Hand-over after the visit to the pool-kit importer

They sell soft-walled above-ground pools up to 5.5 m across and want a suction pool cleaner to go with them. It works the floor unattended on the pool's own filter pump. They want no electrics in the water.

**What it connects to**
- The pumps deliver 3 to 9 m3/h, with up to 0.3 bar of suction at the cleaner.
- The hose ends in a push-on cuff for a 38 mm spigot. It must not wind itself up as the cleaner wanders.
- In the water the hose lifts the cleaner's end by 0 to 25 g. Old hoses sag instead, and owners want some way to correct for that.

**What it must do**
- Travel at least 2.5 m a minute at 5 m3/h.
- Pick up pieces to 9 mm and hold back sand down to 0.25 mm.
- Hold a quarter of a litre of dirt, and not drop it when lifted out.
- Right itself if it lands on its side.
- Touch the vinyl floor with nothing hard.
- Let the owner empty it and change the part that wears fastest, both without tools.

**Limits**
- 700 mm long, 400 mm high and 230 mm wide on the floor, at any setting.
- 1.5 kg dry, because children will lift it.
- It lives in chlorinated water and full sun all season.

**Business**
- 40,000 a year.
- Works cost of 9 euros for the cleaner without its hose. They have turned down dearer offers.

We are a plastics moulder. Our presses give 150 MPa at the gate at most, and final assembly is by hand at one bench, so every loose piece and every minute shows in the cost.

# The design

**What makes it move**

The only power is the water. At 5 m3/h I have 1.4 litres a second, and it must both carry dirt and push the cleaner.

A turbine with geared wheels would steer well, but 9 mm pieces have to get past its blades, and it brings shafts, gears and bearings that 9 euros will not pay for. The other way is to stop the water in jolts: a column that is shut off runs on toward the hose and pulls the body after it. With a single tube each closure would also stop the pump's whole flow. So I take two tubes side by side and one loose wedge, the flapper, that shuts them in turn. One is always open.

The bore comes from the largest pump. At 9 m3/h a 22 mm bore (380 mm2) runs at 6.6 m/s, and its velocity head alone is 0.22 bar of the 0.3 I have. A 32 mm tube with a 1.5 mm wall has a 29 mm bore, 660 mm2: 3.8 m/s and 0.07 bar. Each tube is 288 mm long and, with the bores at its ends, holds a column of about 0.25 kg, so at 5 m3/h a closure stops 0.25 × 2.1 = 0.5 N s. I expect ten closures a second and about 5 mm a step, which is 3 m a minute. That needs a test.

Longer tubes would hit harder, but 100 mm more makes the cleaner over 700 mm long. The tubes lean at 25 degrees. At 40 degrees the spigot would stand 454 mm high, against 400 allowed.

**A flapper without a pin**

The chamber is a wedge with two flat seats at 22 degrees either side of its middle. The flapper's faces are at 12.5 degrees, so it rocks 19 degrees from seat to seat. Its round nose lies in a round recess with 0.25 mm of play. A pin would be one more piece, and sand would wear its hole.

A curved retainer behind the flapper keeps the nose in the recess. Its window is 22 mm wide. With the flapper on one seat, about 500 mm2 of window and 90 mm2 of gap stay open: 590 mm2, less than the tube's 660. The water is fastest there, so its pressure is lowest there, and that draws the flapper off the shut seat. The margin is small, and start-up at 3 m3/h is my least certain point; the owner may have to shake the cleaner to start it. For a cleaner that works unattended that won't do: if the test shows it, the retainer's window must be made narrower.

The flapper is TPU, which takes the blows quietly. At 0.3 bar the suction on its 39 by 75 mm pocket presses it on the seat with 88 N.

**Keeping the foot down and the body upright**

The foot's large mouldings are PVC, which sinks. The tail's are ASA, which nearly floats and stands sun. A bracket on the tubes carries a sealed float above and a steel bar below. The bar, 74 × 16 × 16 mm, weighs about 130 g in water, and the float lifts about 160 g. Rolled on its side, the body is turned back by (1.6 N × 82 mm + 1.3 N × 55 mm) × cos 25° = 0.18 N m.

I estimate 162 g for the whole cleaner under water, acting 60 mm ahead of the foot's centre. The treads reach 98 mm. The bracket slides by hand, held by two bought O-rings, 31 × 2 mm, and its travel moves the weight from 67 to 28 mm. At the worst end, a hose lifting 25 g at 513 mm puts the resultant at (162 × 28 − 25 × 513) / 137 = −61 mm, still inside. Slid toward the hose, the bracket carries a sag of 27 g; at the other end only 12 g. That is the correction for old hoses.

On its side the cleaner would lie on the pad's rim and the swivel's hard collar. So a TPU bumper, 32 mm in radius, snaps over the flange of the junction's neck; its lip stretches 6 %. It touches first: 455 mm out, it gives the body a slope of (102 − 32) / 455 = 0.154. The collar's end, 480 mm out and 24 mm in radius, then stays 102 − 0.154 × 480 − 24 = 4 mm clear.

**A hose that must not wind up**

The spigot turns endlessly in a flanged HDPE ring. Suction pulls its end onto a land inside the ring, which is then the seal. At 0.3 bar that is 24 N at 16 mm radius; with friction of 0.2 it drags 0.08 N m, under half the righting moment. A ball race and a rubber seal would cost more, and the seal would drag. A snapped-on collar holds the spigot. I use no acetal, because chlorine attacks it.

**Dirt in, and not out again**

A soft TPU pad snaps over the head's flange; its lip stretches 2 %. Twenty-eight treads stand on the vinyl, and the lowest hard part is 4.5 mm above it. Two arches, 9.5 mm high, let the dirt in.

From there it passes a 36 mm intake with a silicone flap and enters a mesh bag with 0.2 mm openings. The bag hangs inside an open basket. A bag alone would be sucked against the outlet; the basket's ridged staves hold it clear. There is no bypass: a full bag slows the beat, and that tells the owner to empty it.

Base plate, flap, bag and basket are one bin. A 30 mm wide clip at the back frees it with about 13 N from a fingernail. The plate swings down 147 degrees on two hooks, the basket turns 35 degrees out of its bayonet, and the bag lifts out by its hoop. The hooks snap off only with the plate square to the foot, so it does not drop off when fully open.

**Moulds, tubes and cement**

At 40,000 a year moulds pay for themselves, so nearly everything is moulded. The tubes are sawn from extruded PVC, and the ballast is sawn from steel bar and then zinc-plated. Head, valve body and tubes are all PVC, so solvent cement joins them without screws. PVC flows stiffly: I estimate 125 to 140 MPa for head, plate and basket, close to our 150. Hence walls of about 2.5 mm and two gates on the head. The last 10 MPa are too little to trust to an estimate, so a filling analysis has to confirm them before the moulds are cut; failing that, walls or gates must change. Head and valve body are two mouldings, because the slanted chamber needs its own core, drawn out through its mouth.

The bracket's halves are welded ultrasonically round the float and the ballast. The mesh is curved on a warm half cone, which does not stretch the weave, and then sewn.

**Building and mending**

1. Drop flapper and retainer into the valve body and cement the head on.
2. Cement in the tubes.
3. Slide on the welded bracket, then cement the junction. The bracket now stays for good.
4. Push on the bumper, fit ring and spigot, and snap on the collar.
5. Push on the pad, and hang and shut the filled bin.

For a new flapper the owner takes the bin off, pulls the retainer's ear down with a finger and swings it out through the foot. There are no cables; the hose pushes onto the spigot.

**Against the brief**

- Size: met. 622 mm long (700 allowed) and 204 wide (230); 332 high as delivered, 363 with the bracket fully up (400).
- Mass: met by estimate, 1.25 kg dry against 1.5.
- Spigot: met, 38 mm nominal with a slight taper.
- Hose lift of 0 to 25 g: met by calculation at both ends of the bracket's travel.
- Sagging hose: correctable to about 27 g.
- Hose winding: 0.08 against 0.18 N m by calculation, under suction alone; with the hose's side pull it is to be tested.
- Righting itself: 0.18 N m by calculation; to be tested.
- Speed, and starting at 3 m3/h: to be tested.
- Pieces to 9 mm: met, with half a millimetre to spare under arches and plate.
- Sand to 0.25 mm: the 0.2 mm mesh holds it, but the bayonet's play lets the basket rise to 0.3 mm above the windows in the plate, and there sand can get past the mesh. That play must be reduced; leakage round the shut plate is to be tested.
- Dirt volume: met, about 0.3 litre against 0.25.
- No dirt lost on lifting out: the flap overlaps its hole by 3 mm; to be tested.
- Nothing hard on the floor: not met for every fall. It holds on the foot and, by calculation, on its side; but if it lands about 10 degrees or more past its side with the bracket fully up, or about 18 degrees or more with the bracket as delivered, the hard float can touch. A soft cover for the float, and the lift and trim that go with it, have to be worked out; the model does not have it yet.
- No tools for emptying or for the flapper: met.
- Chlorine and sun: materials chosen for them; a season's exposure is to be tested.
- 9 euros: not costed. The 24 pieces, the sewing and welding, and the minutes at the bench have to be priced before release. The pinless flapper, the plain swivel ring and the absence of screws help to keep the cost down.

design.py (build123d, millimetres) builds the pieces and their assembly, and ends with product, the parts list, where each made piece names the folder of its shop programs. Its other words: bodies: what moves as one, the first standing still; joins: how the copies of a body hold; joints: a tree, each at 0 in the pose drawn; after: joints that move first; holds_by: the pair that keeps a setting, or hand, or load; lifted: off the floor for this move; stops: copies that meet at the end of a range; rolls: how it runs on the floor; order: each copy with the way it comes from, and how far; show: about six seconds of the product at work; stands: false if it is held, hung or bolted down; comes_out: pulls right out; along: threaded on before the wire is fixed; limbs: a latch, tab or flap that bends as part of its piece; yearly: how many are made in a year; spec: the ratings, loads, sizes and flows of such a product; turn: leaves its place by turning. Part 1 of 2:

FILE: design.py
"""Suction pool cleaner: a loose wedge shuts two drive tubes in turn, and each beat moves it a step along the pool's floor."""

import functools
import math

from build123d import *

# x runs along the floor toward the hose. u runs along the tubes from above the foot's centre; v is square to it, upward.

LEAN, AXIS_Z = 25, 76  # the tubes' angle to the floor, and the height of their middle line over the foot's centre
WALL, DRAFT, LEAD_IN = 2.5, 1, 0.6
PLAY = 0.25  # between moulded pieces that move

# Drive tubes
TUBE_D, TUBE_PITCH = 32, 50
TUBE_WALL, TUBE_CHAMFER = 1.5, 0.5
SOCKET_R = 19.8
SOCKET_DEPTH, SOCKET_MOUTH_D, SOCKET_ROOT_D = 22, 32.3, 31.9  # solvent sockets for 32 mm tube, depth and mouth to ISO 727; the tube wedges in the root
CEMENT_GAP, CORE_DRAFT, BORE_R = 0.1, 0.6, 15.2
RIB_T, RIB_INSET, WEB_BLEND = 2.6, 0.25, 2.5

# Head: flange, collar and bands
FOOT_Z, FOOT_R, FLANGE_R, FLANGE_T, FLANGE_RISE, FLANGE_CHAMFER = 12, 77, 84, 2, 0.6, 1
COLLAR_R, COLLAR_TOP, COLLAR_CROWN, COLLAR_EDGE, COLLAR_TAPER = 74.5, 46, 1.3, 2, 0.5
BAND_PROUD, BAND_TOP, BAND_L, BAND_EDGE = 3.8, 37, 100, 1.2
CEILING_Z, SILL_X, SILL_Z, RIM_CHAMFER, HOOD_WALL = 43.8, 47, 52.2, 1.5, 2.7

# Head: the upright cone and the hood that joins it to the valve chamber
CONE_R, CONE_Z, CONE_BLEND = 60, 43, 4
CROWN_X, CROWN_Z, CROWN_L, CROWN_W, CROWN_FULL = 0, 136, 37, 59, 2.7
MOUTH_X, MOUTH_Z, MOUTH_TILT = 51, 47, 29
HOOD_L, HOOD_H, HOOD_SINK, HOOD_TOP_W, HOOD_FOOT_W, HOOD_EDGE = 110, 84, 14, 84, 800, 12
NIB_Y, NIB_T, NIB_CATCH, NIB_RAMP = 8.5, 2, 1.8, 8  # catches for the retainer's ear

# Valve body: chamber and sockets
PIVOT_U, NOSE_R, SEAT_ANGLE, CHAMBER_W, CHAMBER_EDGE, CHAMBER_L = 124, 10, 22, 58, 4.5, 115
RECESS_R, RECESS_W, RECESS_TAPER, RECESS_EDGE = 7, 50.4, 0.75, 1
LAP, LAP_T = 12, 1.1  # the valve body is a moulding of its own, cemented on in the crease at the chamber's mouth
HEAD_MOUTH_U, HEAD_KNEE_U, HEAD_TOE_U, HEAD_TOE_R, HEAD_KNEE_R, SOCKET_BLEND = 171, 106, 50, 10.5, 300, 1.5
HEAD_RIBS = (139.5, 149.5, 159.5)

# Clip of the base plate, and its channel in the collar
CLIP_W, CLIP_T, CLIP_TOP, CHANNEL_X, LEDGE_Z, LEDGE_DEPTH = 30, 2.2, 40, -72, 35, 3
GUIDE_X, NOTCH_W = -75.5, 39
TAB_R, TAB_Z, TAB_W = 81, 16.5, 26
BARB, BARB_W, BARB_WINDOW, CLIP_RIB_X = 1.3, 18, 3, -44

# Base plate and its take-apart hinge
HINGE_X, HINGE_Z, TRUNNION_D, TRUNNION_FLATS, LUG_W, LUG_T = 78, 7.1, 5, 3.6, 16, 5.6
HOOK_R, HOOK_T, HOOK_ROOT_X, HOOK_SNAP, HOOK_FLARE, PLATE_FRONT_X, PLATE_OFF = 4.8, 6, 44, 0.2, 30, 73.5, 90
FUNNEL_R, DECK_R, DECK_Z, INTAKE_D, INTAKE_X = 36, 33, 30, 36, -5
VANES, VANE_T, VANE_Z, VANE_R = 8, 1.6, 4.5, 60

# Bayonet that locks the basket on the base plate
UPSTAND_R, UPSTAND_T, BAYONET_PLAY, BAYONET_LIFT = 63.2, 2, 0.4, 0.15
BAYONETS, BAYONET_ARC, BAYONET_TURN, BAYONET_W, BAYONET_T = 4, 30, 35, 2.4, 2.2

# Inlet flap
FLAP_R, FLAP_T, FLAP_HINGE_X, FLAP_HINGE_T, FLAP_TAIL_X, FLAP_TAIL_W, FLAP_OPEN = 21, 1.6, 18, 0.9, 28, 26, 65
PEG_X, PEG_PITCH, PEG_D, PEG_BARB, PEG_TIP = 24, 16, 3.2, 0.6, 4

# Filter basket, mesh bag and the bag's hoop
BASKET_WALL, SKIRT_R, BASKET_FOOT_R, BASKET_TOP_R, BASKET_TOP_Z, SHELF_T = 2, 68, 56, 23.5, 97, 2.8
STAVES, STAVE_W, STAVE_RIDGE, STAVE_DEPTH, BASKET_RINGS, VENTS, VENT_D, VENT_R = 12, 5, 2, 3.5, (42, 67), 6, 8, 13
MESH_T, BAG_PLAY, SEAM_LAP = 0.5, 0.5, 8
HOOP_T, HOOP_SKIRT, SEWING_T = 1.5, 3, 0.9

# Flapper and its retainer
FLAPPER_R, FLAPPER_ANGLE, FLAPPER_W, CHEEK_TAPER, RIDGE, RIDGE_L = 81.8, 12.5, 49.6, 0.8, 1.2, 6
CHEEK_T, CHEEK_CHAMFER, END_T, WEB_T, WAVE_PITCH, WAVE = 4.5, 1.5, 6.3, 4, 18, 3
DIMPLE_D, DIMPLE_DEPTH, DIMPLE_PITCH, DIMPLE_ANGLE = 9, 1.8, 14, 8
RETAINER_PLAY, RETAINER_BACK, RAIL_Y, RAIL_T, RETAINER_FOOT_W, END_PLAY = 0.15, 89, 19, 2, 36, 1.9
WINDOW_W, WINDOW_TOP, WINDOW_LOW = 22, 33, 34
EAR_ANGLE, EAR_L, EAR_W, EAR_T, EAR_TAB_L, EAR_TAB_W = 8, 25, 22, 2, 4, 12

# Foot pad
PAD_R, PAD_TOP, LIP_R, RIM_Z, PAD_SHOULDER_R = 102, 17.2, 82.3, 3, 86
ARCH_ANGLE, ARCH_W, ARCH_TOP_W, ARCH_Z = 102, 52, 12, 9.5
PAD_WALL, CHANNEL_TOP, HINGE_BAY = 4.5, 13, 35
TREADS, TREAD_W, TREAD_R, TREAD_OUTER_R, BAY_TREAD_R = 32, 6, 79, 98, 92

# Bracket with float and weight housing
SLEEVE_U, SLEEVE_L, SLEEVE_R = 241, 43, 19.2
BRACKET_RIBS = (255.5, 265.5, 275.5)
FLOAT_U, FLOAT_V, FLOAT_L, FLOAT_H, FLOAT_W, FLOAT_KNEE, FLOAT_DROP = 286, 82.5, 104, 55, 47, 21, 17
FLOAT_ROWS = ((0, 1, 1), (0.3, 0.994, 0.962), (0.55, 0.983, 0.86), (0.75, 0.963, 0.7), (0.9, 0.93, 0.48), (0.975, 0.885, 0.27), (1, 0.83, 0.1))  # share of width, length, height
SEAM_PROUD, SEAM_T = 3.3, 3.2
HOUSING_U, HOUSING_TOP, HOUSING_LOW, HOUSING_RAKE, HOUSING_EDGES = 197, -43.5, -66.5, 6, (8, 4)
FLOAT_WALL, TONGUE_W, TONGUE_H, GROOVE_PLAY, SLEEVE_PLAY, DIRECTOR = 2.2, 1.2, 1.5, 0.1, 0.25, 0.4
ORING_D, ORING_CORD, ORING_GROOVE, ORING_GLAND = 31, 2, 2.7, 1.75
BALLAST_L, BALLAST_W, BALLAST_H, BALLAST_EDGE, BALLAST_RIB, BALLAST_END, BALLAST_CRUSH = 74, 16, 16, 2, 1.1, 0.8, 0.04

# Junction: sections of u, the lobes' distance from the middle, their radius, and half the waist
JUNCTION_U, JUNCTION_RIBS = 415, (424, 437, 450)
JUNCTION_ROWS = ((450, 25, 19.6, 8), (459, 24, 19, 13), (469, 21.1, 17.6, 17.9), (479, 15.4, 17.3, 20.4), (489, 7.6, 18.7, 21.5), (498, 1.5, 20.7, 21.5))
NECK_R, NECK_FLANGE_U, NECK_FLANGE_T, NECK_FLANGE_R = 21.5, 500, 4, 27
NECK_END_U, NECK_BORE_R, CATCH, CATCH_L, CATCH_W = 521, 19, 0.8, 4, 7

# Tail bumper, on the flange of the junction's neck
BUMPER_R, BUMPER_EDGE_R, BUMPER_LIP, BUMPER_REACH = 32, 30, 1.5, 3

# Swivel
CAP_R, CAP_RING_R, CAP_RING_L, CAP_END_U, CAP_LUG, CAP_WINDOW_L, CAP_WINDOW_W = 24, 26, 6, 530, 1.6, 5, 7.6
SPIGOT_D, SPIGOT_TAPER, SPIGOT_END_U = 38, 0.4, 566  # takes the push-on cuff of 38 mm pool hose
ARM_W, ARM_L, ARM_SLIT = 16, 22, 1.2
BUSH_T, BUSH_L, SHOULDER_T, SPIGOT_BORE_R, GATE_FLAT = 1.6, 12, 3, 15, 0.7


def sin(angle):
    return math.sin(math.radians(angle))


def cos(angle):
    return math.cos(math.radians(angle))


def tan(angle):
    return math.tan(math.radians(angle))


TUBES = Location((0, 0, AXIS_Z), (0, -LEAN, 0))  # x along u, z along v
PIVOT = TUBES * Pos(PIVOT_U, 0, 0)
MOUTH = Plane((MOUTH_X, 0, MOUTH_Z), x_dir=(0, 1, 0), z_dir=(cos(MOUTH_TILT), 0, sin(MOUTH_TILT)))
LOWER_SEAT = Plane((RECESS_R * sin(SEAT_ANGLE), 0, -RECESS_R * cos(SEAT_ANGLE)), x_dir=(-cos(SEAT_ANGLE), 0, -sin(SEAT_ANGLE)), z_dir=(-sin(SEAT_ANGLE), 0, cos(SEAT_ANGLE)))  # as seen from the flapper's pivot
BAFFLE_R = FLAPPER_R + END_PLAY + WALL
BAFFLE_ANGLE = SEAT_ANGLE + math.degrees(math.asin((RECESS_R - RETAINER_PLAY) / BAFFLE_R))
EAR = Plane((-BAFFLE_R * cos(BAFFLE_ANGLE), 0, BAFFLE_R * sin(BAFFLE_ANGLE)), x_dir=(-cos(EAR_ANGLE), 0, sin(EAR_ANGLE)), z_dir=(-sin(EAR_ANGLE), 0, -cos(EAR_ANGLE)))  # the ear's upper face, likewise
BOTH_TUBES = ((0, 0, TUBE_PITCH / 2), (0, 0, -TUBE_PITCH / 2))
PEGS = ((PEG_X, -PEG_PITCH / 2, DECK_Z), (PEG_X, PEG_PITCH / 2, DECK_Z))
TUBE_R, TUBE_U, TUBE_L = TUBE_D / 2, HEAD_MOUTH_U - SOCKET_DEPTH, JUNCTION_U - HEAD_MOUTH_U + 2 * SOCKET_DEPTH
FLANGE_LOW, FLANGE_TOP = FOOT_Z + FLANGE_RISE, FOOT_Z + FLANGE_RISE + FLANGE_T
PLATE_Z = FOOT_Z - WALL
CLIP_X = CHANNEL_X - 0.3
FLAPPER_NOSE_R = RECESS_R - PLAY
SWING = SEAT_ANGLE - FLAPPER_ANGLE + math.degrees(math.asin(RECESS_R / FLAPPER_R) - math.asin(FLAPPER_NOSE_R / FLAPPER_R))  # to either seat
BASKET_Z = FOOT_Z + BAYONET_LIFT
BAYONET_Z = BASKET_Z + BAYONET_T + BAYONET_LIFT  # the underside of the plate's lugs
HOOP_Z = BAYONET_Z + BAYONET_T
SHELF_Z = HOOP_Z + HOOP_T
BASKET_SLOPE = (BASKET_FOOT_R - BASKET_TOP_R) / (BASKET_TOP_Z - SHELF_Z - SHELF_T)
BAG_TOP_Z, BAG_LEAN = BASKET_TOP_Z - SHELF_T - BAG_PLAY, math.degrees(math.atan(BASKET_SLOPE))
BALLAST_AT = (HOUSING_U + WALL + BALLAST_END + BALLAST_L / 2, 0, (HOUSING_TOP + HOUSING_LOW) / 2)
SLEEVE_MID = SLEEVE_U + SLEEVE_L / 2
CAP_U = NECK_FLANGE_U + NECK_FLANGE_T
CATCH_U = CAP_U + CAP_RING_L + 0.3
SHOULDER_U = NECK_END_U + BUSH_T + PLAY


def outline(corners, plane=Plane.XZ):
    """A flat face through corners (a, b) or (a, b, radius)."""
    with BuildSketch() as sketch:
        Polygon(*[corner[:2] for corner in corners], align=None)
        for a, b, radius in (corner for corner in corners if len(corner) == 3):
            fillet(sketch.vertices().sort_by_distance((a, b, 0))[0], radius)
    face = sketch.face()
    return plane * (face if face.normal_at().Z > 0 else -face)


def facing_down(z):
    return Plane((0, 0, z), x_dir=(1, 0, 0), z_dir=(0, 0, -1))


def turned(corners, axis=Axis.Z):
    """A round body: corners are (r, z) about Z, or (u, r) about X."""
    with BuildPart() as body:
        revolve(outline(corners), axis)
    return body.part


def sectors(corners, count, arc, start=0):
    """So many like sectors of a round body about Z, each over arc from its start."""
    with BuildPart() as body:
        for k in range(count):
            revolve(Rot(0, 0, start + k * 360 / count) * outline(corners), Axis.Z, arc)
    return body.part


def drafted(face, depth, draft=DRAFT, both=True):
    """A prism that narrows away from its face, which lies in a mould's parting."""
    parting = Plane(face)
    with BuildPart() as body:
        extrude(parting.to_local_coords(face), depth, taper=draft)
        mirror(about=Plane.XY)
        if not both:
            split(bisect_by=Plane.XY)
    return parting.from_local_coords(body.part)


def wedge(nose, angle, length):
    """A wedge's side: a round nose about the origin, and two flanks that open toward -x."""
    tip, back = (nose * sin(angle), nose * cos(angle)), nose / cos(angle) + length * tan(angle)
    with BuildSketch(Plane.XZ) as side:
        with BuildLine():
            Polyline(tip, (-length, back), (-length, -back), (tip[0], -tip[1]))
            ThreePointArc((tip[0], -tip[1]), (nose, 0), tip)
        make_face()
    return side.sketch.face()


def web(start, end, radius, thick=WALL):
    """The web between two round sockets of that radius, which blends into both."""
    with BuildPart() as body:
        with BuildSketch(Plane.YZ.offset(start)) as section:
            with Locations((0, TUBE_PITCH / 2), (0, -TUBE_PITCH / 2)):
                Circle(radius - RIB_INSET)
            Rectangle(thick, TUBE_PITCH)
            fillet(section.vertices().filter_by(lambda corner: abs(corner.X) < thick), WEB_BLEND)
        extrude(amount=end - start)
    return body.part


def ribs(places, low, high, radius):
    """Cross ribs from v = low to high, flush with round sockets of that radius."""
    with BuildPart() as body:
        for u in places:
            add(drafted(outline([(u - RIB_T / 2, low), (u + RIB_T / 2, low), (u + RIB_T / 2, high), (u - RIB_T / 2, high)]), radius - RIB_INSET))
    return body.part


def socket(mouth, floor):
    """Corners of a tube's solvent socket, from its mouth to its shoulder."""
    way, wide = math.copysign(1, mouth - floor), SOCKET_MOUTH_D / 2
    return [(mouth, 0), (mouth, wide + LEAD_IN), (mouth - way * LEAD_IN, wide), (floor, SOCKET_ROOT_D / 2), (floor, BORE_R)]


def oval(x, z, length, width, full):
    """A level section of the cone. full: 2 is an ellipse, more is squarer."""
    turns = range(0, 360, 15)
    points = [Vector(x + length / 2 * math.copysign(abs(cos(a)) ** (2 / full), cos(a)), width / 2 * math.copysign(abs(sin(a)) ** (2 / full), sin(a)), z) for a in turns]
    return Face(Wire(Edge.make_spline(points, periodic=True, parameters=list(range(len(points) + 1)))))


def long_edges(chamber):
    """The edges where a chamber's flat sides meet its roof, nose and floor."""
    sides = [face for face in chamber.faces() if abs(face.normal_at().Y) > 0.99]
    return [edge for face in sides for edge in face.edges().sort_by(Axis.X)[1:]]


@functools.cache
def chamber_outside():
    """The valve chamber from its mouth to its nose, along the tubes."""
    with BuildPart() as chamber:
        add(Pos(PIVOT_U, 0, 0) * drafted(wedge(NOSE_R, SEAT_ANGLE, CHAMBER_L), CHAMBER_W / 2))
        fillet(long_edges(chamber), CHAMBER_EDGE)
        split(bisect_by=Plane(TUBES.inverse() * MOUTH.location))
    return chamber.part


@functools.cache
def chamber_inside(grow, start, end=CHAMBER_L):
    """The flapper's room, grown on all sides, from start to end beyond the mouth. Roof and floor are the seats; the sides taper both upward and along the tubes."""
    slant = (90 - LEAN) / 2
    taper = Plane((PIVOT_U, 0, 0), x_dir=(cos(slant), 0, sin(slant)), z_dir=(-sin(slant), 0, cos(slant)))
    reach, half = 2 * CHAMBER_L, RECESS_W / 2 + grow
    wider, mouth = reach * tan(RECESS_TAPER), Plane(TUBES.inverse() * MOUTH.location)
    with BuildPart() as chamber:
        extrude(Pos(PIVOT_U, 0, 0) * wedge(RECESS_R + grow, SEAT_ANGLE, CHAMBER_L), CHAMBER_W, both=True)
        extrude(outline([(-reach, -half - wider), (reach, wider - half), (reach, half - wider), (-reach, half + wider)], taper), reach, both=True, mode=Mode.INTERSECT)
        fillet(long_edges(chamber), RECESS_EDGE + grow)
        split(bisect_by=mouth.offset(start))
        if end < CHAMBER_L:
            split(bisect_by=mouth.offset(end), keep=Keep.BOTTOM)
    return chamber.part


def lap(gap):
    """The room of the lip by which the head enters the valve body, along the tubes."""
    with BuildPart() as lip:
        add(chamber_inside(LAP_T + gap, 0, LAP + gap))
        split(bisect_by=Plane(TUBES.inverse() * Location((SILL_X - 1 + gap, 0, MOUTH_Z), (0, 90 - 2 * DRAFT, 0))), keep=Keep.BOTTOM)
    return lip.part


def dome(chamber, wall):
    """The hood and the cone that run from a chamber's mouth down to the collar, so far inside the skin."""
    top, foot, high = HOOD_TOP_W / 2 - 1.3 * wall, HOOD_FOOT_W / 2, HOOD_H - wall
    side = [(foot, -HOOD_SINK, CHAMBER_EDGE), (top, high - top * tan(DRAFT), HOOD_EDGE - wall)]
    far_end = [*side, (0, high), *((-y, *rest) for y, *rest in reversed(side)), (0, -HOOD_SINK - 1)]
    if wall:  # the seats are flat, and have no ridge
        far_end = [corner for corner in far_end if corner[0]]
    near_end = (TUBES * chamber).faces().sort_by(Axis(MOUTH.origin, MOUTH.z_dir))[0]
    with BuildPart() as body:
        loft([outline(far_end, MOUTH.offset(-HOOD_L - wall / 2)), near_end], ruled=True)
        loft([oval(0, CONE_Z, 2 * (CONE_R - wall), 2 * (CONE_R - wall), 2), oval(CROWN_X, CROWN_Z, CROWN_L - 2 * wall, CROWN_W - 2 * wall, CROWN_FULL)], ruled=True, mode=Mode.INTERSECT)
        overhang = [face for face in body.faces() if -0.95 < face.normal_at().Z < -0.6]
        extrude(overhang, CHAMBER_EDGE + 2, dir=(0, 0, -1))  # the hood's floor is carried down into the collar
    return body.part


def upright(low, high, length, width, x=0.0, taper=DRAFT):
    """A block that narrows upward, centred over (x, 0)."""
    with BuildPart() as block:
        with BuildSketch(Plane.XY.offset(low)):
            with Locations((x, 0)):
                Rectangle(length, width)
        extrude(amount=high - low, taper=taper)
    return block.part


@functools.cache
def head_room():
    """The room for the basket, open at the foot and toward the valve chamber."""
    inside, throat = COLLAR_R - WALL, chamber_inside(0, -HOOD_WALL / 2, LAP + 1)
    with BuildPart() as pockets:
        pocket_r = inside + BAND_PROUD
        add(turned([(0, FOOT_Z), (pocket_r, FOOT_Z), (pocket_r - 0.4, BAND_TOP - WALL), (0, BAND_TOP - WALL)]))
        add(upright(FOOT_Z, BAND_TOP, BAND_L - 2 * WALL, 2 * FLANGE_R), mode=Mode.INTERSECT)
    with BuildPart() as room:
        add(turned([(0, FOOT_Z), (inside + RIM_CHAMFER, FOOT_Z), (inside, FOOT_Z + RIM_CHAMFER), (inside - COLLAR_TAPER, CEILING_Z, 1.2), (0, CEILING_Z)]))
        flat, step = CHANNEL_X + WALL, LEDGE_Z - WALL
        behind_clip = [(flat, FOOT_Z), (flat + 0.3, step), (flat + LEDGE_DEPTH, step), (flat + LEDGE_DEPTH + 0.2, COLLAR_TOP), (-FLANGE_R, COLLAR_TOP), (-FLANGE_R, FOOT_Z)]
        extrude(outline(behind_clip), NOTCH_W / 2 - 1.5, both=True, mode=Mode.SUBTRACT)
        add(pockets.part)
        add(dome(throat, HOOD_WALL))
        add(TUBES * throat)

        # The sill stands proud of the lower seat, and takes the thrust of the retainer's foot
        add(upright(CEILING_Z, SILL_Z, 2 * NOSE_R, 2 * CONE_R, SILL_X + NOSE_R, -DRAFT), mode=Mode.SUBTRACT)

        # Two nibs under the crown, behind which the retainer's ear springs up
        tip = (PIVOT * EAR.location * Pos(EAR_L + PLAY, 0, 0)).position
        low = tip.Z - NIB_CATCH
        nib = outline([(tip.X, low), (tip.X + 0.3, CROWN_Z), (tip.X - NIB_RAMP, CROWN_Z), (tip.X - NIB_RAMP, low + NIB_RAMP / 2), (tip.X - 1, low)])
        for side in (-1, 1):
            with BuildPart(mode=Mode.SUBTRACT):
                extrude(nib, EAR_W, both=True)
                add(Pos(0, side * NIB_Y, 0) * upright(low, CROWN_Z, CROWN_L, NIB_T, taper=-CORE_DRAFT), mode=Mode.INTERSECT)
    return room.part


@functools.cache
def head_skin():
    """The head's outside, as one solid: flange, collar with its two bands, cone and hood."""
    with BuildPart() as bands:
        band_r = COLLAR_R + BAND_PROUD
        add(turned([(CONE_R, FLANGE_TOP), (band_r, FLANGE_TOP), (band_r - 0.4, BAND_TOP, 1.5), (CONE_R, BAND_TOP + 1.5)]))
        add(upright(FLANGE_TOP, COLLAR_TOP, BAND_L, 2 * FLANGE_R), mode=Mode.INTERSECT)
        ends = [edge for face in bands.faces() if abs(face.normal_at().X) > 0.99 for edge in face.edges()]
        fillet([edge for edge in ends if edge.center().Z > FLANGE_TOP + 1 and math.hypot(edge.center().X, edge.center().Y) > CONE_R + 1], BAND_EDGE)
    with BuildPart() as guides:
        add(upright(FOOT_Z, COLLAR_TOP, 2 * (CHANNEL_X + WALL - GUIDE_X), CLIP_W + 2 * (WALL + 0.5), CHANNEL_X + WALL, CORE_DRAFT))
        split(bisect_by=Plane((GUIDE_X, 0, LEDGE_Z + 1), z_dir=(-2, 0, 1)), keep=Keep.BOTTOM)
    with BuildPart() as skin:
        add(turned([(0, FOOT_Z), (FOOT_R, FOOT_Z), (FLANGE_R - FLANGE_CHAMFER, FLANGE_LOW), (FLANGE_R, FLANGE_LOW + FLANGE_CHAMFER), (FLANGE_R, FLANGE_TOP),
                    (COLLAR_R, FLANGE_TOP + FLANGE_RISE), (COLLAR_R - COLLAR_TAPER, COLLAR_TOP, COLLAR_EDGE), (SILL_X, COLLAR_TOP + COLLAR_CROWN), (0, COLLAR_TOP + COLLAR_CROWN)]))
        Box(2 * PAD_R, 2 * (FLANGE_R - FLANGE_CHAMFER + 0.4), 2 * CROWN_Z, mode=Mode.INTERSECT)  # two flats for the gates, under the pad's lip
        add(bands.part)
        add(dome(chamber_outside(), 0))
        fillet([edge for edge in skin.edges(Select.NEW) if edge.center().X < 0], CONE_BLEND)
        add(TUBES * lap(0))

        # The clip comes up through a notch in the flange, lies between two guides and catches on a ledge
        with Locations((CHANNEL_X, 0, FLANGE_TOP + FLANGE_RISE + 0.1)):
            Box(FLANGE_R, NOTCH_W, FOOT_Z, align=(Align.MAX, Align.CENTER, Align.MAX), mode=Mode.SUBTRACT)
        add(guides.part)
        for low, floor in ((FOOT_Z - 1, CHANNEL_X), (LEDGE_Z, CHANNEL_X + LEDGE_DEPTH)):
            wide = CLIP_W + 2 * PLAY + 2 * (low - FOOT_Z + 1) * tan(CORE_DRAFT)
            add(upright(low, MOUTH_Z + 1, 2 * NOSE_R, wide, floor - NOSE_R, -CORE_DRAFT), mode=Mode.SUBTRACT)

        # Lug and flatted trunnions for the base plate; the lug ends level with the plate's vanes, well above the pad's rim
        with BuildSketch(Plane.XY.offset(FLANGE_LOW)):
            with Locations((HINGE_X, 0)):
                Rectangle(LUG_T, LUG_W)
        extrude(amount=VANE_Z - FLANGE_LOW, taper=DRAFT)
        with BuildSketch(Plane.XZ):
            with Locations((HINGE_X, HINGE_Z)):
                Circle(TRUNNION_D / 2)
                Rectangle(TRUNNION_FLATS, TRUNNION_D + 1, rotation=PLATE_OFF, mode=Mode.INTERSECT)
        extrude(amount=LUG_W / 2 + PLAY + HOOK_T, both=True)
    return skin.part


def make_head():
    with BuildPart() as head:
        add(head_skin())
        add(head_room(), mode=Mode.SUBTRACT)
    return head.part


@functools.cache
def valve_skin():
    """The valve body's outside, as one solid: the chamber, two sockets and their ribs."""
    with BuildPart() as skin:
        add(chamber_outside())
        with Locations(*BOTH_TUBES):
            add(turned([(HEAD_TOE_U, 0), (HEAD_TOE_U, HEAD_TOE_R), (HEAD_KNEE_U, SOCKET_R, HEAD_KNEE_R), (HEAD_MOUTH_U, SOCKET_R - 0.1, 0.6), (HEAD_MOUTH_U, 0)], Axis.X))
        fillet(skin.edges(Select.NEW), SOCKET_BLEND)
        add(ribs(HEAD_RIBS, -TUBE_PITCH / 2, TUBE_PITCH / 2, SOCKET_R))
        add(web(PIVOT_U, HEAD_RIBS[-1], SOCKET_R))
    return skin.part


def valve_bores():
    """Both sockets and their bores, each of which cuts its seat in an oval port."""
    slope = (SOCKET_R - HEAD_TOE_R) / (HEAD_KNEE_U - HEAD_TOE_U)
    knee_r = BORE_R - 0.6
    bore = [*socket(HEAD_MOUTH_U, TUBE_U), (HEAD_TOE_U + (knee_r + WALL - HEAD_TOE_R) / slope, knee_r, HEAD_KNEE_R), (HEAD_TOE_U, HEAD_TOE_R - WALL), (HEAD_TOE_U, 0)]
    with BuildPart() as bores:
        with Locations(*BOTH_TUBES):
            add(turned(bore, Axis.X))
    return bores.part


def make_valve_body():
    with BuildPart() as valve:
        add(valve_skin())
        add(chamber_inside(0, 0), mode=Mode.SUBTRACT)
        add(lap(CEMENT_GAP), mode=Mode.SUBTRACT)
        add(valve_bores(), mode=Mode.SUBTRACT)
    return valve.part


def arch(grow, start):
    """The prism of a water inlet under the pad, along +x from start, grown on all sides."""
    foot, top = ARCH_W / 2 + 2 * grow, ARCH_TOP_W / 2 + grow / 2
    with BuildPart() as body:
        extrude(outline([(-foot, RIM_Z - 0.5), (foot, RIM_Z - 0.5), (top, ARCH_Z + grow, 10), (-top, ARCH_Z + grow, 10)], Plane.YZ.offset(start)), PAD_R)
    return body.part


def under_flange(r):
    """The height of the underside of the head's flange."""
    return FOOT_Z + FLANGE_RISE * (r - FOOT_R) / (FLANGE_R - FLANGE_CHAMFER - FOOT_R)


def treads():
    """They reach in under the head's flange and carry it straight onto the floor; at the hinge and the clip they stand back, and they leave the arches open."""
    pitch = 360 / TREADS
    places = [a for a in ((k + 0.5) * pitch - 180 for k in range(TREADS)) if abs(abs(a) - ARCH_ANGLE) > pitch]
    with BuildPart() as body:
        for a in places:
            inner = BAY_TREAD_R if abs(a) < HINGE_BAY else FLANGE_R + 1 if abs(a) > 180 - pitch else TREAD_R
            plan = outline([(inner, -TREAD_W / 2), (PAD_R, -TREAD_W / 2), (PAD_R, TREAD_W / 2), (inner, TREAD_W / 2)], facing_down(CHANNEL_TOP + 0.5))
            add(Rot(0, 0, a) * drafted(plan, CHANNEL_TOP + 0.5, both=False))
        add(turned([(FOOT_R, 0), (TREAD_OUTER_R, 0, 1), (TREAD_OUTER_R + 0.2, RIM_Z + 2), (PAD_R - PAD_WALL - 1, CHANNEL_TOP + 0.5), (FLANGE_R + 1, CHANNEL_TOP + 0.5),
                    (FLANGE_R + 1, under_flange(FLANGE_R + 1)), (FOOT_R, FOOT_Z)]), mode=Mode.INTERSECT)
    return body.part


def make_foot_pad():
    ring_r, skirt_r = FLANGE_R + PAD_WALL, PAD_R - PAD_WALL
    arches = (Rot(0, 0, -ARCH_ANGLE), Rot(0, 0, ARCH_ANGLE))
    with BuildPart() as humps:
        with Locations(*arches):
            add(arch(PAD_WALL + 0.5, LIP_R))
        add(turned([(0, RIM_Z), (PAD_R - 0.2, RIM_Z), (PAD_R - 1.2, PAD_TOP - 1.5, 4), (0, PAD_TOP - 1.5)]), mode=Mode.INTERSECT)
    with BuildPart() as key:
        add(turned([(LIP_R + 0.1, FLANGE_LOW), (FLANGE_R + 1, FLANGE_LOW), (FLANGE_R + 1, FLANGE_TOP + 0.3), (LIP_R + 0.1, FLANGE_TOP + 0.3)]))
        Box(2 * PAD_R, NOTCH_W - 4 * PLAY, 2 * PAD_TOP, align=(Align.MAX, Align.CENTER, Align.CENTER), mode=Mode.INTERSECT)
    with BuildPart() as pad:
        add(turned([(0, RIM_Z), (PAD_R, RIM_Z), (PAD_R - 0.03, RIM_Z + 1.5), (PAD_R - 1.2, PAD_TOP - 2, 12), (PAD_SHOULDER_R, PAD_TOP), (0, PAD_TOP)]))
        add(humps.part)

        # Pushed on from below, the lip's ramp rides over the chamfer of the head's flange, and the lip closes on top of it
        add(turned([(0, 0), (FLANGE_R + 0.3, 0), (FLANGE_R, FLANGE_TOP), (LIP_R, FLANGE_TOP + 0.12), (LIP_R, FLANGE_TOP + 0.8), (FLANGE_R, PAD_TOP), (0, PAD_TOP)]), mode=Mode.SUBTRACT)
        add(turned([(ring_r - 1, 0), (skirt_r + 0.5, 0), (skirt_r - 0.7, CHANNEL_TOP - 2, 4), (ring_r, CHANNEL_TOP, 1.5)]), mode=Mode.SUBTRACT)

        # The arches run through both skirt and inner ring, and let in dirt of 9 mm
        with Locations(*arches):
            add(arch(0, FOOT_R), mode=Mode.SUBTRACT)

        # The inner ring has a bay for the hinge and a notch that is lined up with the clip; a key in the flange's opening keeps it there
        add(upright(0, FOOT_Z, 2 * PAD_WALL + 2, LUG_W + 2 * HOOK_T + 4, FLANGE_R, 2), mode=Mode.SUBTRACT)
        add(upright(0, ARCH_Z - 1, 2 * PAD_WALL + 2, CLIP_W / 3, -FLANGE_R, 2), mode=Mode.SUBTRACT)
        add(key.part)
        add(treads())
    return pad.part


def hook_eye():
    """The side view of a hook's eye and throat. The neck snaps over the trunnion's flats with the plate square to the foot; at any other angle the hook is captive."""
    with BuildSketch(Plane.XZ) as eye:
        with Locations((HINGE_X, HINGE_Z)):
            Circle(TRUNNION_D / 2 + 0.15)
            neck, low = (TRUNNION_FLATS - HOOK_SNAP) / 2, -TRUNNION_D / 2 + 0.2
            mouth = neck + HOOK_R * tan(HOOK_FLARE)
            Polygon((neck, 0), (-neck, 0), (-neck, low), (-mouth, low - HOOK_R), (mouth, low - HOOK_R), (neck, low), align=None)
    return eye.sketch.face()


def hook_widths():
    """The room of both hooks beside the head's lug; it narrows away from the plate's middle plane."""
    inner, outer, front = LUG_W / 2 + PLAY, LUG_W / 2 + PLAY + HOOK_T, HINGE_X + 2 * HOOK_R
    with BuildPart() as rooms:
        for side in (-1, 1):
            add(drafted(outline([(0, side * inner), (front, side * inner), (front, side * outer), (0, side * outer)], Plane.XY.offset(PLATE_Z + WALL / 2)), FOOT_Z))
    return rooms.part


def bayonets(inner, outer, low, high, narrower=0):
    """A block at each lug of the bayonet, as it stands when locked; at its top it is so much narrower on either side."""
    return sectors([(inner, low), (outer, low), (outer - narrower, high), (inner + narrower, high)], BAYONETS, BAYONET_ARC, (360 / BAYONETS - BAYONET_ARC) / 2)


def make_base_plate():
    clip_back, lug_r = CLIP_X - CLIP_T, UPSTAND_R + BAYONET_W
    with BuildPart() as plate:
        with BuildSketch(Plane.XY.offset(PLATE_Z)):
            Circle(FOOT_R)
            with Locations((clip_back, 0)):
                Rectangle(PLATE_FRONT_X - clip_back, 2 * FOOT_R + 2, align=(Align.MIN, Align.CENTER), mode=Mode.INTERSECT)
        extrude(amount=WALL)

        # Vanes lead the water to the funnel; its deck is the flap's seat, and dirt settles round it
        vane = outline([(FUNNEL_R, VANE_T / 2), (FUNNEL_R, -VANE_T / 2), (VANE_R, -VANE_T / 2), (VANE_R, VANE_T / 2)], facing_down(PLATE_Z))
        with PolarLocations(0, VANES, start_angle=180 / VANES):
            add(drafted(vane, PLATE_Z - VANE_Z, both=False))
        add(turned([(0, FOOT_Z), (FUNNEL_R, FOOT_Z), (DECK_R, DECK_Z, 2), (0, DECK_Z)]))
        add(turned([(0, PLATE_Z), (FUNNEL_R - 0.8, PLATE_Z), (FUNNEL_R - WALL, FOOT_Z - 0.8), (DECK_R - WALL + 0.4, DECK_Z - WALL, 0.8), (0, DECK_Z - WALL)]), mode=Mode.SUBTRACT)
        with Locations((INTAKE_X, 0, DECK_Z)):
            Hole(INTAKE_D / 2, WALL + 1)
        with Locations(*PEGS):
            CounterSinkHole(PEG_D / 2, PEG_D / 2 + 0.3, WALL + 1)

        # The bag's hoop seals on an upstand, whose lugs hold the basket; each lug has a stop at its end, and a window below that the basket covers
        inner = UPSTAND_R - UPSTAND_T
        add(turned([(inner - 0.1, FOOT_Z), (UPSTAND_R, FOOT_Z), (UPSTAND_R - 0.1, HOOP_Z), (inner + 0.3, HOOP_Z), (inner, HOOP_Z - 0.3)]))
        add(bayonets(UPSTAND_R - 1, lug_r, BAYONET_Z, HOOP_Z))
        add(bayonets(UPSTAND_R - 0.2, lug_r + 0.15, PLATE_Z, BAYONET_Z, 0.1), mode=Mode.SUBTRACT)
        stop_arc = math.degrees(UPSTAND_T / UPSTAND_R)
        add(sectors([(UPSTAND_R - 1, FOOT_Z), (lug_r, FOOT_Z), (lug_r, HOOP_Z), (UPSTAND_R - 1, HOOP_Z)], BAYONETS, stop_arc, (360 / BAYONETS - BAYONET_ARC) / 2 - stop_arc))

        # The wide clip: a nail behind the tongue's tip frees the barb with 13 N, and the tab then pushes the plate open
        with BuildPart():
            extrude(outline([(CLIP_X, FOOT_Z), (CLIP_X - 0.35, CLIP_TOP), (clip_back + 0.35, CLIP_TOP, 0.8), (clip_back, FOOT_Z)]), CLIP_W, both=True)
            add(upright(FOOT_Z, CLIP_TOP, 4 * CLIP_T, CLIP_W, CLIP_X), mode=Mode.INTERSECT)
        barb_x, barb_z = CHANNEL_X + PLAY + BARB, LEDGE_Z + PLAY
        barb = [(CLIP_X - 0.1, FOOT_Z), (CLIP_X + 0.2, barb_z), (barb_x, barb_z), (barb_x, barb_z + 1), (CLIP_X - 0.4, CLIP_TOP), (CLIP_X - 1, CLIP_TOP), (CLIP_X - 1, FOOT_Z)]
        extrude(outline(barb), BARB_W / 2, both=True)
        with Locations((CLIP_X - 0.1, 0, FOOT_Z)):
            Box(BARB_WINDOW, BARB_W, WALL, align=(Align.MIN, Align.CENTER, Align.MAX), mode=Mode.SUBTRACT)
        extrude(outline([(clip_back, FOOT_Z), (clip_back - 0.1, TAB_Z), (clip_back + 1, TAB_Z), (clip_back + 1, FOOT_Z)]), TAB_W / 2, both=True)
        with BuildSketch(Plane.XY.offset(TAB_Z)) as tab:
            Circle(TAB_R)
            with Locations((clip_back + 1, 0)):
                Rectangle(FOOT_R, TAB_W, align=(Align.MAX, Align.CENTER), mode=Mode.INTERSECT)
            fillet(tab.vertices().filter_by(lambda corner: corner.X < clip_back and abs(corner.Y) > 1), 2)
        extrude(amount=CLIP_T)

        # A heel under the tongue and two ribs past the barb's window stiffen the clip's root
        extrude(outline([(clip_back, PLATE_Z), (clip_back + 0.1, VANE_Z, 0.8), (CLIP_X - 0.2, VANE_Z), (CLIP_X - 0.1, PLATE_Z)]), CLIP_W / 2, both=True)
        rib = outline([(clip_back + 1, -WALL / 2), (CLIP_RIB_X, -WALL / 2), (CLIP_RIB_X, WALL / 2), (clip_back + 1, WALL / 2)], facing_down(PLATE_Z))
        with BuildPart():
            with Locations((0, -(BARB_W + CLIP_W) / 4, 0), (0, (BARB_W + CLIP_W) / 4, 0)):
                add(drafted(rib, PLATE_Z - VANE_Z, both=False))
            extrude(outline([(clip_back, PLATE_Z), (clip_back, VANE_Z), (-VANE_R, VANE_Z), (CLIP_RIB_X, PLATE_Z)]), CLIP_W, both=True, mode=Mode.INTERSECT)

        # Two hooks on the head's trunnions
        with BuildSketch(Plane.XZ) as hook:
            with Locations((HINGE_X, HINGE_Z)):
                Circle(HOOK_R)
            Polygon((HOOK_ROOT_X, FOOT_Z - 0.5), (HOOK_ROOT_X, PLATE_Z), (HINGE_X - 2 * HOOK_R, VANE_Z), (HINGE_X - HOOK_R / 2, VANE_Z), (HINGE_X, HINGE_Z + HOOK_R - 0.2), align=None)
            with Locations((HINGE_X, VANE_Z)):
                Rectangle(4 * HOOK_R, HOOK_R, align=(Align.CENTER, Align.MAX), mode=Mode.SUBTRACT)
        with BuildPart():
            extrude(hook.sketch, LUG_W, both=True)
            add(hook_widths(), mode=Mode.INTERSECT)
        extrude(hook_eye(), LUG_W + HOOK_T, both=True, mode=Mode.SUBTRACT)
    return plate.part


def make_inlet_flap():
    """Lifts with the flow, and keeps the dirt in when the cleaner is taken out."""
    with BuildPart() as flap:
        with BuildSketch(Plane.XY.offset(DECK_Z)) as plan:
            with Locations((INTAKE_X, 0)):
                Circle(FLAP_R)
                Rectangle(FLAP_TAIL_X - INTAKE_X, FLAP_TAIL_W, align=(Align.MIN, Align.CENTER))
            fillet(plan.vertices().filter_by(lambda corner: abs(corner.Y) > 1), 3)
        extrude(amount=FLAP_T)
        groove = [(FLAP_HINGE_X - 2, FLAP_T), (FLAP_HINGE_X - 1, FLAP_HINGE_T), (FLAP_HINGE_X + 1, FLAP_HINGE_T), (FLAP_HINGE_X + 2, FLAP_T)]
        extrude(Pos(0, 0, DECK_Z) * outline(groove), FLAP_R, both=True, mode=Mode.SUBTRACT)
        with Locations(*PEGS):
            add(turned([(0, 0), (PEG_D / 2, 0), (PEG_D / 2, -WALL), (PEG_D / 2 + PEG_BARB, -WALL), (PEG_D / 2 + PEG_BARB, -WALL - 0.5), (1, -WALL - PEG_TIP), (0, -WALL - PEG_TIP)]))
    return flap.part


def cage_r(z, inset=STAVE_DEPTH / 2):
    """The radius of the basket's cone at the height z, so far inside its outer face."""
    return BASKET_TOP_R + (BASKET_TOP_Z - z) * BASKET_SLOPE - inset


def stave_section(z):
    """A stave is widest in its middle, and turns a narrow ridge to the bag, so that the mesh stands off."""
    side = [(cage_r(z, STAVE_DEPTH), STAVE_RIDGE / 2), (cage_r(z), STAVE_W / 2), (cage_r(z, 0.2), STAVE_W / 2 - 0.3)]
    return outline([*side, *((r, -y) for r, y in reversed(side))], Plane.XY.offset(z))


def make_filter_basket():
    """An open cage that backs the bag. It clamps the bag's hoop on the base plate, and the three swing out and come off as one closed bin."""
    shelf_top, under_crown, bore, lug_r = SHELF_Z + SHELF_T, BASKET_TOP_Z - SHELF_T, SKIRT_R - BASKET_WALL, UPSTAND_R + BAYONET_PLAY
    step = STAVE_DEPTH / 2 / BASKET_SLOPE
    with BuildPart() as basket:
        add(turned([(bore + 0.4, BASKET_Z), (SKIRT_R, BASKET_Z), (SKIRT_R - 0.15, shelf_top, 1), (cage_r(shelf_top), shelf_top),
                    (cage_r(shelf_top) + 0.05, SHELF_Z), (bore - 0.1, SHELF_Z), (bore, BASKET_Z + 0.4)]))

        # Two wings lie in the collar's hollow bands once the plate is shut, and keep the bayonet locked
        with BuildSketch(Plane.XY.offset(BASKET_Z)):
            Circle(COLLAR_R - WALL + BAND_PROUD - 2 * PLAY)
            Rectangle(BAND_L - 2 * WALL - 6 * PLAY, 2 * FOOT_R, mode=Mode.INTERSECT)
            Circle(SKIRT_R - 1, mode=Mode.SUBTRACT)
        extrude(amount=BASKET_WALL)

        # The bayonet's lugs, each with a ramp at its leading end and a window above it
        add(bayonets(lug_r - 0.1, bore + 0.05, BASKET_Z + BAYONET_T, shelf_top, -0.1), mode=Mode.SUBTRACT)
        add(bayonets(lug_r, bore + 1, BASKET_Z, BASKET_Z + BAYONET_T))
        ramp = outline([(-1, BAYONET_T - 1), (4, BAYONET_T), (-1, BAYONET_T)], Plane.YZ.offset(lug_r - 1))
        for k in range(BAYONETS):
            extrude(Rot(0, 0, (k + 0.5) * 360 / BAYONETS - BAYONET_ARC / 2) * Pos(0, 0, BASKET_Z) * ramp, bore - lug_r + 0.8, mode=Mode.SUBTRACT)

        # Staves, the rings that tie them, and the crown
        with PolarLocations(0, STAVES, start_angle=180 / STAVES):
            add(Solid.make_loft([stave_section(z).outer_wire() for z in (SHELF_Z, under_crown + 0.5)], ruled=True))
        for z in BASKET_RINGS:
            inner, outer = cage_r(z + step), cage_r(z - step)
            add(turned([(inner + 0.05, z + step), (cage_r(z + step, 0), z + step), (outer - 0.05, z), (outer, z - step), (cage_r(z - step, STAVE_DEPTH), z - step), (inner + 0.1, z)]))
        low = under_crown - BASKET_WALL
        add(turned([(0, under_crown), (cage_r(under_crown, STAVE_DEPTH), under_crown), (cage_r(low, STAVE_DEPTH), low), (cage_r(low), low), (cage_r(low) - 0.05, low + step), (BASKET_TOP_R, BASKET_TOP_Z), (0, BASKET_TOP_Z)]))
        with Locations((0, 0, BASKET_TOP_Z)):
            with PolarLocations(VENT_R, VENTS):
                Hole(VENT_D / 2, SHELF_T + 1)
    return basket.part


def bag_r(z, inset=0):
    """The radius of the bag's two round sides at the height z, so far inside their outer face."""
    return cage_r(z, STAVE_DEPTH + BAG_PLAY) - SEAM_LAP / 2 - inset / cos(BAG_LEAN)


def bag_cone(low, high, inset, straight=SEAM_LAP, y=0):
    """Two half cones, with flat sides of the length straight between them."""
    with BuildPart() as body:
        for z in (low, high):
            with BuildSketch(Plane.XY.offset(z)):
                with Locations((0, y)):
                    SlotCenterToCenter(straight, 2 * bag_r(z, inset), rotation=90)
        loft(ruled=True)
    return body.part


def make_mesh_bag():
    """One of the bag's two like panels of polyester mesh, with openings of 0.2 mm. It is curved one way only, so the weave keeps its size; its flat edges lap the other panel's and are sewn. Weave and stitches are left out."""
    with BuildPart() as panel:
        with Locations((MESH_T / cos(BAG_LEAN) / 2, 0, 0)):
            add(bag_cone(SHELF_Z, BAG_TOP_Z - MESH_T, 0, 2 * SEAM_LAP, -SEAM_LAP / 2))
            add(bag_cone(SHELF_Z, BAG_TOP_Z - MESH_T, MESH_T, 2 * SEAM_LAP, -SEAM_LAP / 2), mode=Mode.SUBTRACT)
        split(bisect_by=Plane.XZ.offset(SEAM_LAP / 2), keep=Keep.BOTTOM)
    return panel.part


def make_bag_crown():
    """The bag's top, of the same mesh; its edge is eased down and sewn inside the panels."""
    low = BAG_TOP_Z - SEAM_LAP * cos(BAG_LEAN)
    with BuildPart() as crown:
        add(bag_cone(low, BAG_TOP_Z, 1.5 * MESH_T))
        add(bag_cone(low, BAG_TOP_Z - MESH_T, 2.5 * MESH_T), mode=Mode.SUBTRACT)
    return crown.part


def make_bag_hoop():
    """A thin band takes the stitches of the bag's mouth. Its flange lies on the plate's upstand, in which a skirt centres it with half a millimetre to spare."""
    skirt_r, low, high = UPSTAND_R - UPSTAND_T - 2 * PLAY, HOOP_Z - HOOP_SKIRT, SHELF_Z + SEAM_LAP * cos(BAG_LEAN)
    with BuildPart() as hoop:
        add(turned([(0, HOOP_Z), (skirt_r - HOOP_T, HOOP_Z), (skirt_r - HOOP_T + 0.1, low), (skirt_r - LEAD_IN, low), (skirt_r, HOOP_Z), (UPSTAND_R - PLAY, HOOP_Z), (UPSTAND_R - PLAY, SHELF_Z), (0, SHELF_Z)]))
        add(bag_cone(SHELF_Z, high, 1.5 * MESH_T))
        add(bag_cone(HOOP_Z, high, 1.5 * MESH_T + SEWING_T), mode=Mode.SUBTRACT)
    return hoop.part


def dimples():
    """Where each dimple lies on the flapper's curved end, with z pointing out of it."""
    return [Rot(0, tilt, 0) * Pos(-FLAPPER_R, y, 0) * Rot(0, -90, 0) for tilt in (-DIMPLE_ANGLE, DIMPLE_ANGLE) for y in (-DIMPLE_PITCH, 0, DIMPLE_PITCH)]


def make_flapper():
    """The hammer: two cheeks, a corrugated web and a curved end. The origin is the middle of its nose."""
    nose, cheek, far = FLAPPER_W / 2, FLAPPER_W / 2 - CHEEK_TAPER, -FLAPPER_R - 2
    side = [(RECESS_R + 1, nose), (-FLAPPER_R + 2 * RIDGE_L, cheek, RIDGE_L), (-FLAPPER_R + RIDGE_L, cheek + RIDGE), (far, cheek)]
    waves = [(-k * WAVE_PITCH / 2, WAVE / 2 * (-1) ** k) for k in range(math.ceil(2 * FLAPPER_R / WAVE_PITCH))]
    with BuildPart() as pockets:
        with BuildSketch():
            Rectangle(FLAPPER_R, 2 * (cheek - CHEEK_T), align=(Align.MAX, Align.CENTER))
        extrude(amount=FLAPPER_R / 3, both=True)
        with BuildSketch(Plane.XZ):
            back = END_T - FLAPPER_R
            Polygon((-0.5, 0), (0, FLAPPER_R / 3), (back - 0.5, FLAPPER_R / 3), (back, 0), (back - 0.5, -FLAPPER_R / 3), (0, -FLAPPER_R / 3), align=None)
        extrude(amount=nose, both=True, mode=Mode.INTERSECT)
        with BuildSketch(Plane.YZ):
            inner, wider = cheek - CHEEK_T - 0.5, cheek - CHEEK_T
            Polygon((inner, 0), (wider, FLAPPER_R / 3), (-wider, FLAPPER_R / 3), (-inner, 0), (-wider, -FLAPPER_R / 3), (wider, -FLAPPER_R / 3), align=None)
        extrude(amount=FLAPPER_R, both=True, mode=Mode.INTERSECT)
        extrude(outline([*((u, v + WEB_T / 2) for u, v in waves), *((u, v - WEB_T / 2) for u, v in reversed(waves))]), nose, both=True, mode=Mode.SUBTRACT)
    with BuildPart() as flapper:
        extrude(wedge(FLAPPER_NOSE_R, FLAPPER_ANGLE, FLAPPER_R), FLAPPER_W, both=True)
        Cylinder(FLAPPER_R, 2 * FLAPPER_W + 2, rotation=(90, 0, 0), mode=Mode.INTERSECT)
        add(drafted(outline([*side, *((u, -y, *rest) for u, y, *rest in reversed(side))], Plane.XY), FLAPPER_R / 3), mode=Mode.INTERSECT)
        add(drafted(wedge(FLAPPER_NOSE_R + nose - CHEEK_CHAMFER, FLAPPER_ANGLE, 2 * FLAPPER_R), nose + RIDGE, 45), mode=Mode.INTERSECT)  # the cheeks' chamfers clear the chamber's round corners
        add(pockets.part, mode=Mode.SUBTRACT)
        ball = (DIMPLE_D**2 / 4 + DIMPLE_DEPTH**2) / (2 * DIMPLE_DEPTH)
        with Locations(*[place * Pos(0, 0, ball - DIMPLE_DEPTH) * Rot(0, 0, 30) for place in dimples()]):
            Sphere(ball, mode=Mode.SUBTRACT)
    return flapper.part

def make_retainer():
    """A baffle that shuts the chamber's mouth and keeps the flapper's nose in its recess. Its foot butts on the head's sill and its sprung ear on two nibs; a finger pulls the ear's tab down and swings it out.
    Its window leaves the open side a throat narrower than a tube: the jet's low pressure draws the flapper off the shut seat, which starts the beat."""
    face_r = BAFFLE_R - WALL
    along = Plane((-RETAINER_BACK, 0, 0), x_dir=(0, 1, 0), z_dir=(1, 0, 0))
    with BuildPart() as foot:  # lies along the lower seat
        near, far = FLAPPER_R, CHAMBER_L
        extrude(outline([(near, -RETAINER_FOOT_W / 2), (far, 1 - RETAINER_FOOT_W / 2), (far, RETAINER_FOOT_W / 2 - 1), (near, RETAINER_FOOT_W / 2)], LOWER_SEAT.offset(RETAINER_PLAY)), WALL)
        split(bisect_by=Plane(PIVOT.inverse() * MOUTH.location).offset(PLAY))
    with BuildPart() as retainer:
        Cylinder(BAFFLE_R, CHAMBER_W, rotation=(90, 0, 0))
        add(Pos(-PIVOT_U, 0, 0) * chamber_inside(-RETAINER_PLAY, 0), mode=Mode.INTERSECT)
        for side in (-1, 1):
            rail = [(side * RAIL_Y, -WINDOW_TOP), (side * (RAIL_Y + RAIL_T), -WINDOW_TOP), (side * (RAIL_Y + RAIL_T), WINDOW_TOP), (side * RAIL_Y, WINDOW_TOP)]
            depth = RETAINER_BACK - face_r + NOSE_R
            add(drafted(-outline(rail, along.offset(depth)), depth, both=False))
        ear = [(-0.3, EAR_W / 2), (EAR_L, EAR_W / 2 - 0.5), (EAR_L, EAR_TAB_W / 2), (EAR_L + EAR_TAB_L, EAR_TAB_W / 2 - 0.5, 2)]
        extrude(outline([*ear, *((u, -y, *rest) for u, y, *rest in reversed(ear))], EAR), EAR_T)
        add(foot.part)
        Cylinder(face_r, CHAMBER_W, rotation=(90, 0, 0), mode=Mode.SUBTRACT)
        with BuildSketch(along):
            with Locations((0, (WINDOW_TOP - WINDOW_LOW) / 2)):
                RectangleRounded(WINDOW_W, WINDOW_TOP + WINDOW_LOW, 4)
        extrude(amount=RETAINER_BACK, mode=Mode.SUBTRACT)
    return retainer.part


def make_drive_tube():
    with BuildPart() as tube:
        with BuildSketch(Plane.YZ):
            Circle(TUBE_R)
            Circle(TUBE_R - TUBE_WALL, mode=Mode.SUBTRACT)
        extrude(amount=TUBE_L)
        chamfer(tube.edges().filter_by(GeomType.CIRCLE).group_by(SortBy.RADIUS)[-1], TUBE_CHAMFER)
    return tube.part


def float_side(length=FLOAT_L, height=FLOAT_H):
    """The float's side view about its middle, facing -y: its top drops from the knee to the front."""
    u, v, drop = length / 2, height / 2, FLOAT_DROP * height / FLOAT_H
    return outline([(-u, -v, 7), (u, -v, 8), (u, v - drop, 8), (FLOAT_KNEE, v, 60), (-u, v, 14)])


def float_half(wall):
    """The float's half on the -y side, so far inside its skin."""
    side, shrink_u, shrink_v = float_side(), 1 - 2 * wall / FLOAT_L, 1 - 2 * wall / FLOAT_H
    with BuildPart() as body:
        loft([Pos(FLOAT_U, -y * (FLOAT_W / 2 - wall), FLOAT_V) * side.transform_geometry(Matrix([[u * shrink_u, 0, 0, 0], [0, 1, 0, 0], [0, 0, v * shrink_v, 0]])) for y, u, v in FLOAT_ROWS])
    return body.part


def float_line(grow):
    """The float's side view, grown on all sides."""
    flat = Plane.XZ.to_local_coords(float_side())
    return Pos(FLOAT_U, 0, FLOAT_V) * (Plane.XZ * Face(flat.outer_wire().offset_2d(grow)))


def float_band(inner, outer):
    """A band round the float's side view, from inner to outer beyond it."""
    return Face(float_line(outer).outer_wire(), [float_line(inner).outer_wire()])


def ballast_room(grow=0.0):
    """The side view of the ballast's pocket."""
    u, v = BALLAST_L / 2 + BALLAST_END + grow, BALLAST_H / 2 + PLAY + grow
    rake = BALLAST_H * HOUSING_RAKE / (-TUBE_PITCH / 2 - HOUSING_LOW)
    return Pos(BALLAST_AT) * outline([(-u, -v), (u, -v), (u + rake, v), (-u, v)])


@functools.cache
def bracket_skin():
    """The outside of the half on the -y side: float, two half sleeves and the weight housing."""
    front, low = SLEEVE_U + SLEEVE_L, -TUBE_PITCH / 2
    flat = SLEEVE_R - 0.1
    with BuildPart() as housing:
        side = [(HOUSING_U, HOUSING_LOW), (front - HOUSING_RAKE, HOUSING_LOW), (front - 0.1, low), (SLEEVE_U + 0.1, low), (SLEEVE_U + 0.1, HOUSING_TOP), (HOUSING_U, HOUSING_TOP)]
        add(drafted(outline(side), flat))
        outer = [edge for face in housing.faces().filter_by(Axis.Y) for edge in face.edges()]
        fillet([edge for edge in outer if abs(edge.center().Z - HOUSING_LOW) < 1], HOUSING_EDGES[1])
        with BuildPart(mode=Mode.SUBTRACT):
            with Locations((SLEEVE_U + 0.45, 0, HOUSING_TOP + 1)):
                Box(SLEEVE_L + 2, 2 * SLEEVE_R + 2, HOUSING_EDGES[0] + 2, align=(Align.MAX, Align.CENTER, Align.MAX))
            wide, shoulder = flat - 0.02, (HOUSING_TOP - 0.4, HOUSING_EDGES[0])
            crown = [(0, HOUSING_TOP - 0.05), (wide, *shoulder), (wide, HOUSING_LOW), (-wide, HOUSING_LOW), (-wide, *shoulder)]
            extrude(outline(crown, Plane.YZ), front, mode=Mode.SUBTRACT)
    with BuildPart() as sleeves:
        with Locations(*BOTH_TUBES):
            add(turned([(SLEEVE_U, 0), (SLEEVE_U + 0.7, SLEEVE_R, 0.8), (front - 0.7, SLEEVE_R + 0.05, 0.8), (front, 0)], Axis.X))
    with BuildPart() as half:
        add(housing.part)
        add(sleeves.part)
        add(ribs(BRACKET_RIBS, low, FLOAT_V - FLOAT_H / 6, SLEEVE_R))
        with Locations((0, 0, 0), (0, 0, TUBE_PITCH)):
            add(web(SLEEVE_U + WALL, front - WALL, SLEEVE_R, 2 * FLOAT_WALL))
        extrude(float_band(-1, SEAM_PROUD), SEAM_T, dir=(0, -1, 0))
        split(bisect_by=Plane.XZ)
        add(float_half(0))
    return half.part


@functools.cache
def bracket_rooms():
    """The float's air, the sleeves' bores and the ballast's pocket in the half on the -y side."""
    front, low, bore = SLEEVE_U + SLEEVE_L, -TUBE_PITCH / 2, TUBE_R + SLEEVE_PLAY
    groove_r, groove = TUBE_R + ORING_GLAND, ORING_GROOVE / 2
    with BuildPart() as pocket:
        add(drafted(ballast_room(), SLEEVE_R - 3, CORE_DRAFT))
        fillet([edge for edge in pocket.edges().filter_by(Axis.X) if abs(edge.center().Y) > 1 and edge.center().Z > BALLAST_AT[2]], 2.5)

        # Crush ribs grip the ballast's sides, and its ends away from the seam
        tip, end = BALLAST_CRUSH - BALLAST_W / 2, BALLAST_L / 2 - BALLAST_CRUSH
        rib = outline([(-BALLAST_RIB / 2, tip), (BALLAST_RIB / 2, tip), (BALLAST_RIB / 2 + 0.2, -SLEEVE_R), (-BALLAST_RIB / 2 - 0.2, -SLEEVE_R)], Plane.XY)
        for k in (-1, 0, 1):
            extrude(Pos(BALLAST_AT) * Pos(k * BALLAST_L / 3.5, 0, 0) * rib, BALLAST_H, both=True, mode=Mode.SUBTRACT)
        for side in (-1, 1):
            nose = [(end + HOUSING_RAKE, -1), (end + BALLAST_END, -1), (end + 0.04, -BALLAST_W / 4), (end - 0.11, -SLEEVE_R), (end + HOUSING_RAKE, -SLEEVE_R)]
            extrude(Pos(BALLAST_AT) * outline([(side * u, y) for u, y in nose], Plane.XY), BALLAST_RIB / 2, both=True, mode=Mode.SUBTRACT)
    with BuildPart() as rooms:
        with Locations(*BOTH_TUBES):
            add(turned([(SLEEVE_U - 1, 0), (SLEEVE_U, bore + 2 * LEAD_IN), (SLEEVE_U + 2 * LEAD_IN, bore),
                        (SLEEVE_MID - groove - 0.1, bore), (SLEEVE_MID - groove + 0.1, groove_r), (SLEEVE_MID + groove - 0.1, groove_r), (SLEEVE_MID + groove + 0.1, bore),
                        (front - 2 * LEAD_IN, bore), (front, bore + 2 * LEAD_IN), (front + 1, 0)], Axis.X))
        top, bottom, land = low - TUBE_R / 2.5, HOUSING_TOP - 0.8, groove + 1.3  # pockets under the lower tube keep the walls even
        for a, b, c in ((SLEEVE_U + WALL, SLEEVE_MID - land, SLEEVE_MID - land), (SLEEVE_MID + land, front - 3.5, front - 5.3)):
            add(drafted(outline([(a, top), (a, bottom, 1), (c, bottom, 1), (b, top)]), SLEEVE_R - WALL))
        add(pocket.part)
        split(bisect_by=Plane.XZ)
        add(float_half(FLOAT_WALL))
    return rooms.part


def seam_tongues(gap):
    """What stands proud of the one half's weld face, round the float and round the ballast, grown by gap for the other's groove."""
    with BuildPart() as tongues:
        extrude(float_band(-gap, TONGUE_W + gap), TONGUE_H, dir=(0, 1, 0))
        extrude(ballast_room(TONGUE_W + gap), TONGUE_H, dir=(0, 1, 0))
        extrude(ballast_room(-gap), TONGUE_H, dir=(0, 1, 0), mode=Mode.SUBTRACT)
    return tongues.part


def energy_directors():
    """A sharp ridge on either tongue, which the ultrasonic weld melts into the groove's floor."""
    middle, foot, crest = TONGUE_W / 2, DIRECTOR, DIRECTOR / 4
    low, high = Pos(0, TONGUE_H, 0), Pos(0, TONGUE_H + DIRECTOR, 0)
    with BuildPart() as ridges:
        for line in (float_line, ballast_room):
            loft([low * line(middle + foot), high * line(middle + crest)], ruled=True)
            loft([low * line(middle - foot), high * line(middle - crest)], ruled=True, mode=Mode.SUBTRACT)
    return ridges.part


def make_bracket_right():
    with BuildPart() as half:
        add(bracket_skin())
        add(bracket_rooms(), mode=Mode.SUBTRACT)
        add(seam_tongues(0))
        add(energy_directors())
    return half.part


def make_bracket_left():
    with BuildPart() as half:
        add(bracket_skin().mirror(Plane.XZ))
        add(bracket_rooms().mirror(Plane.XZ), mode=Mode.SUBTRACT)
        add(seam_tongues(GROOVE_PLAY), mode=Mode.SUBTRACT)
    return half.part
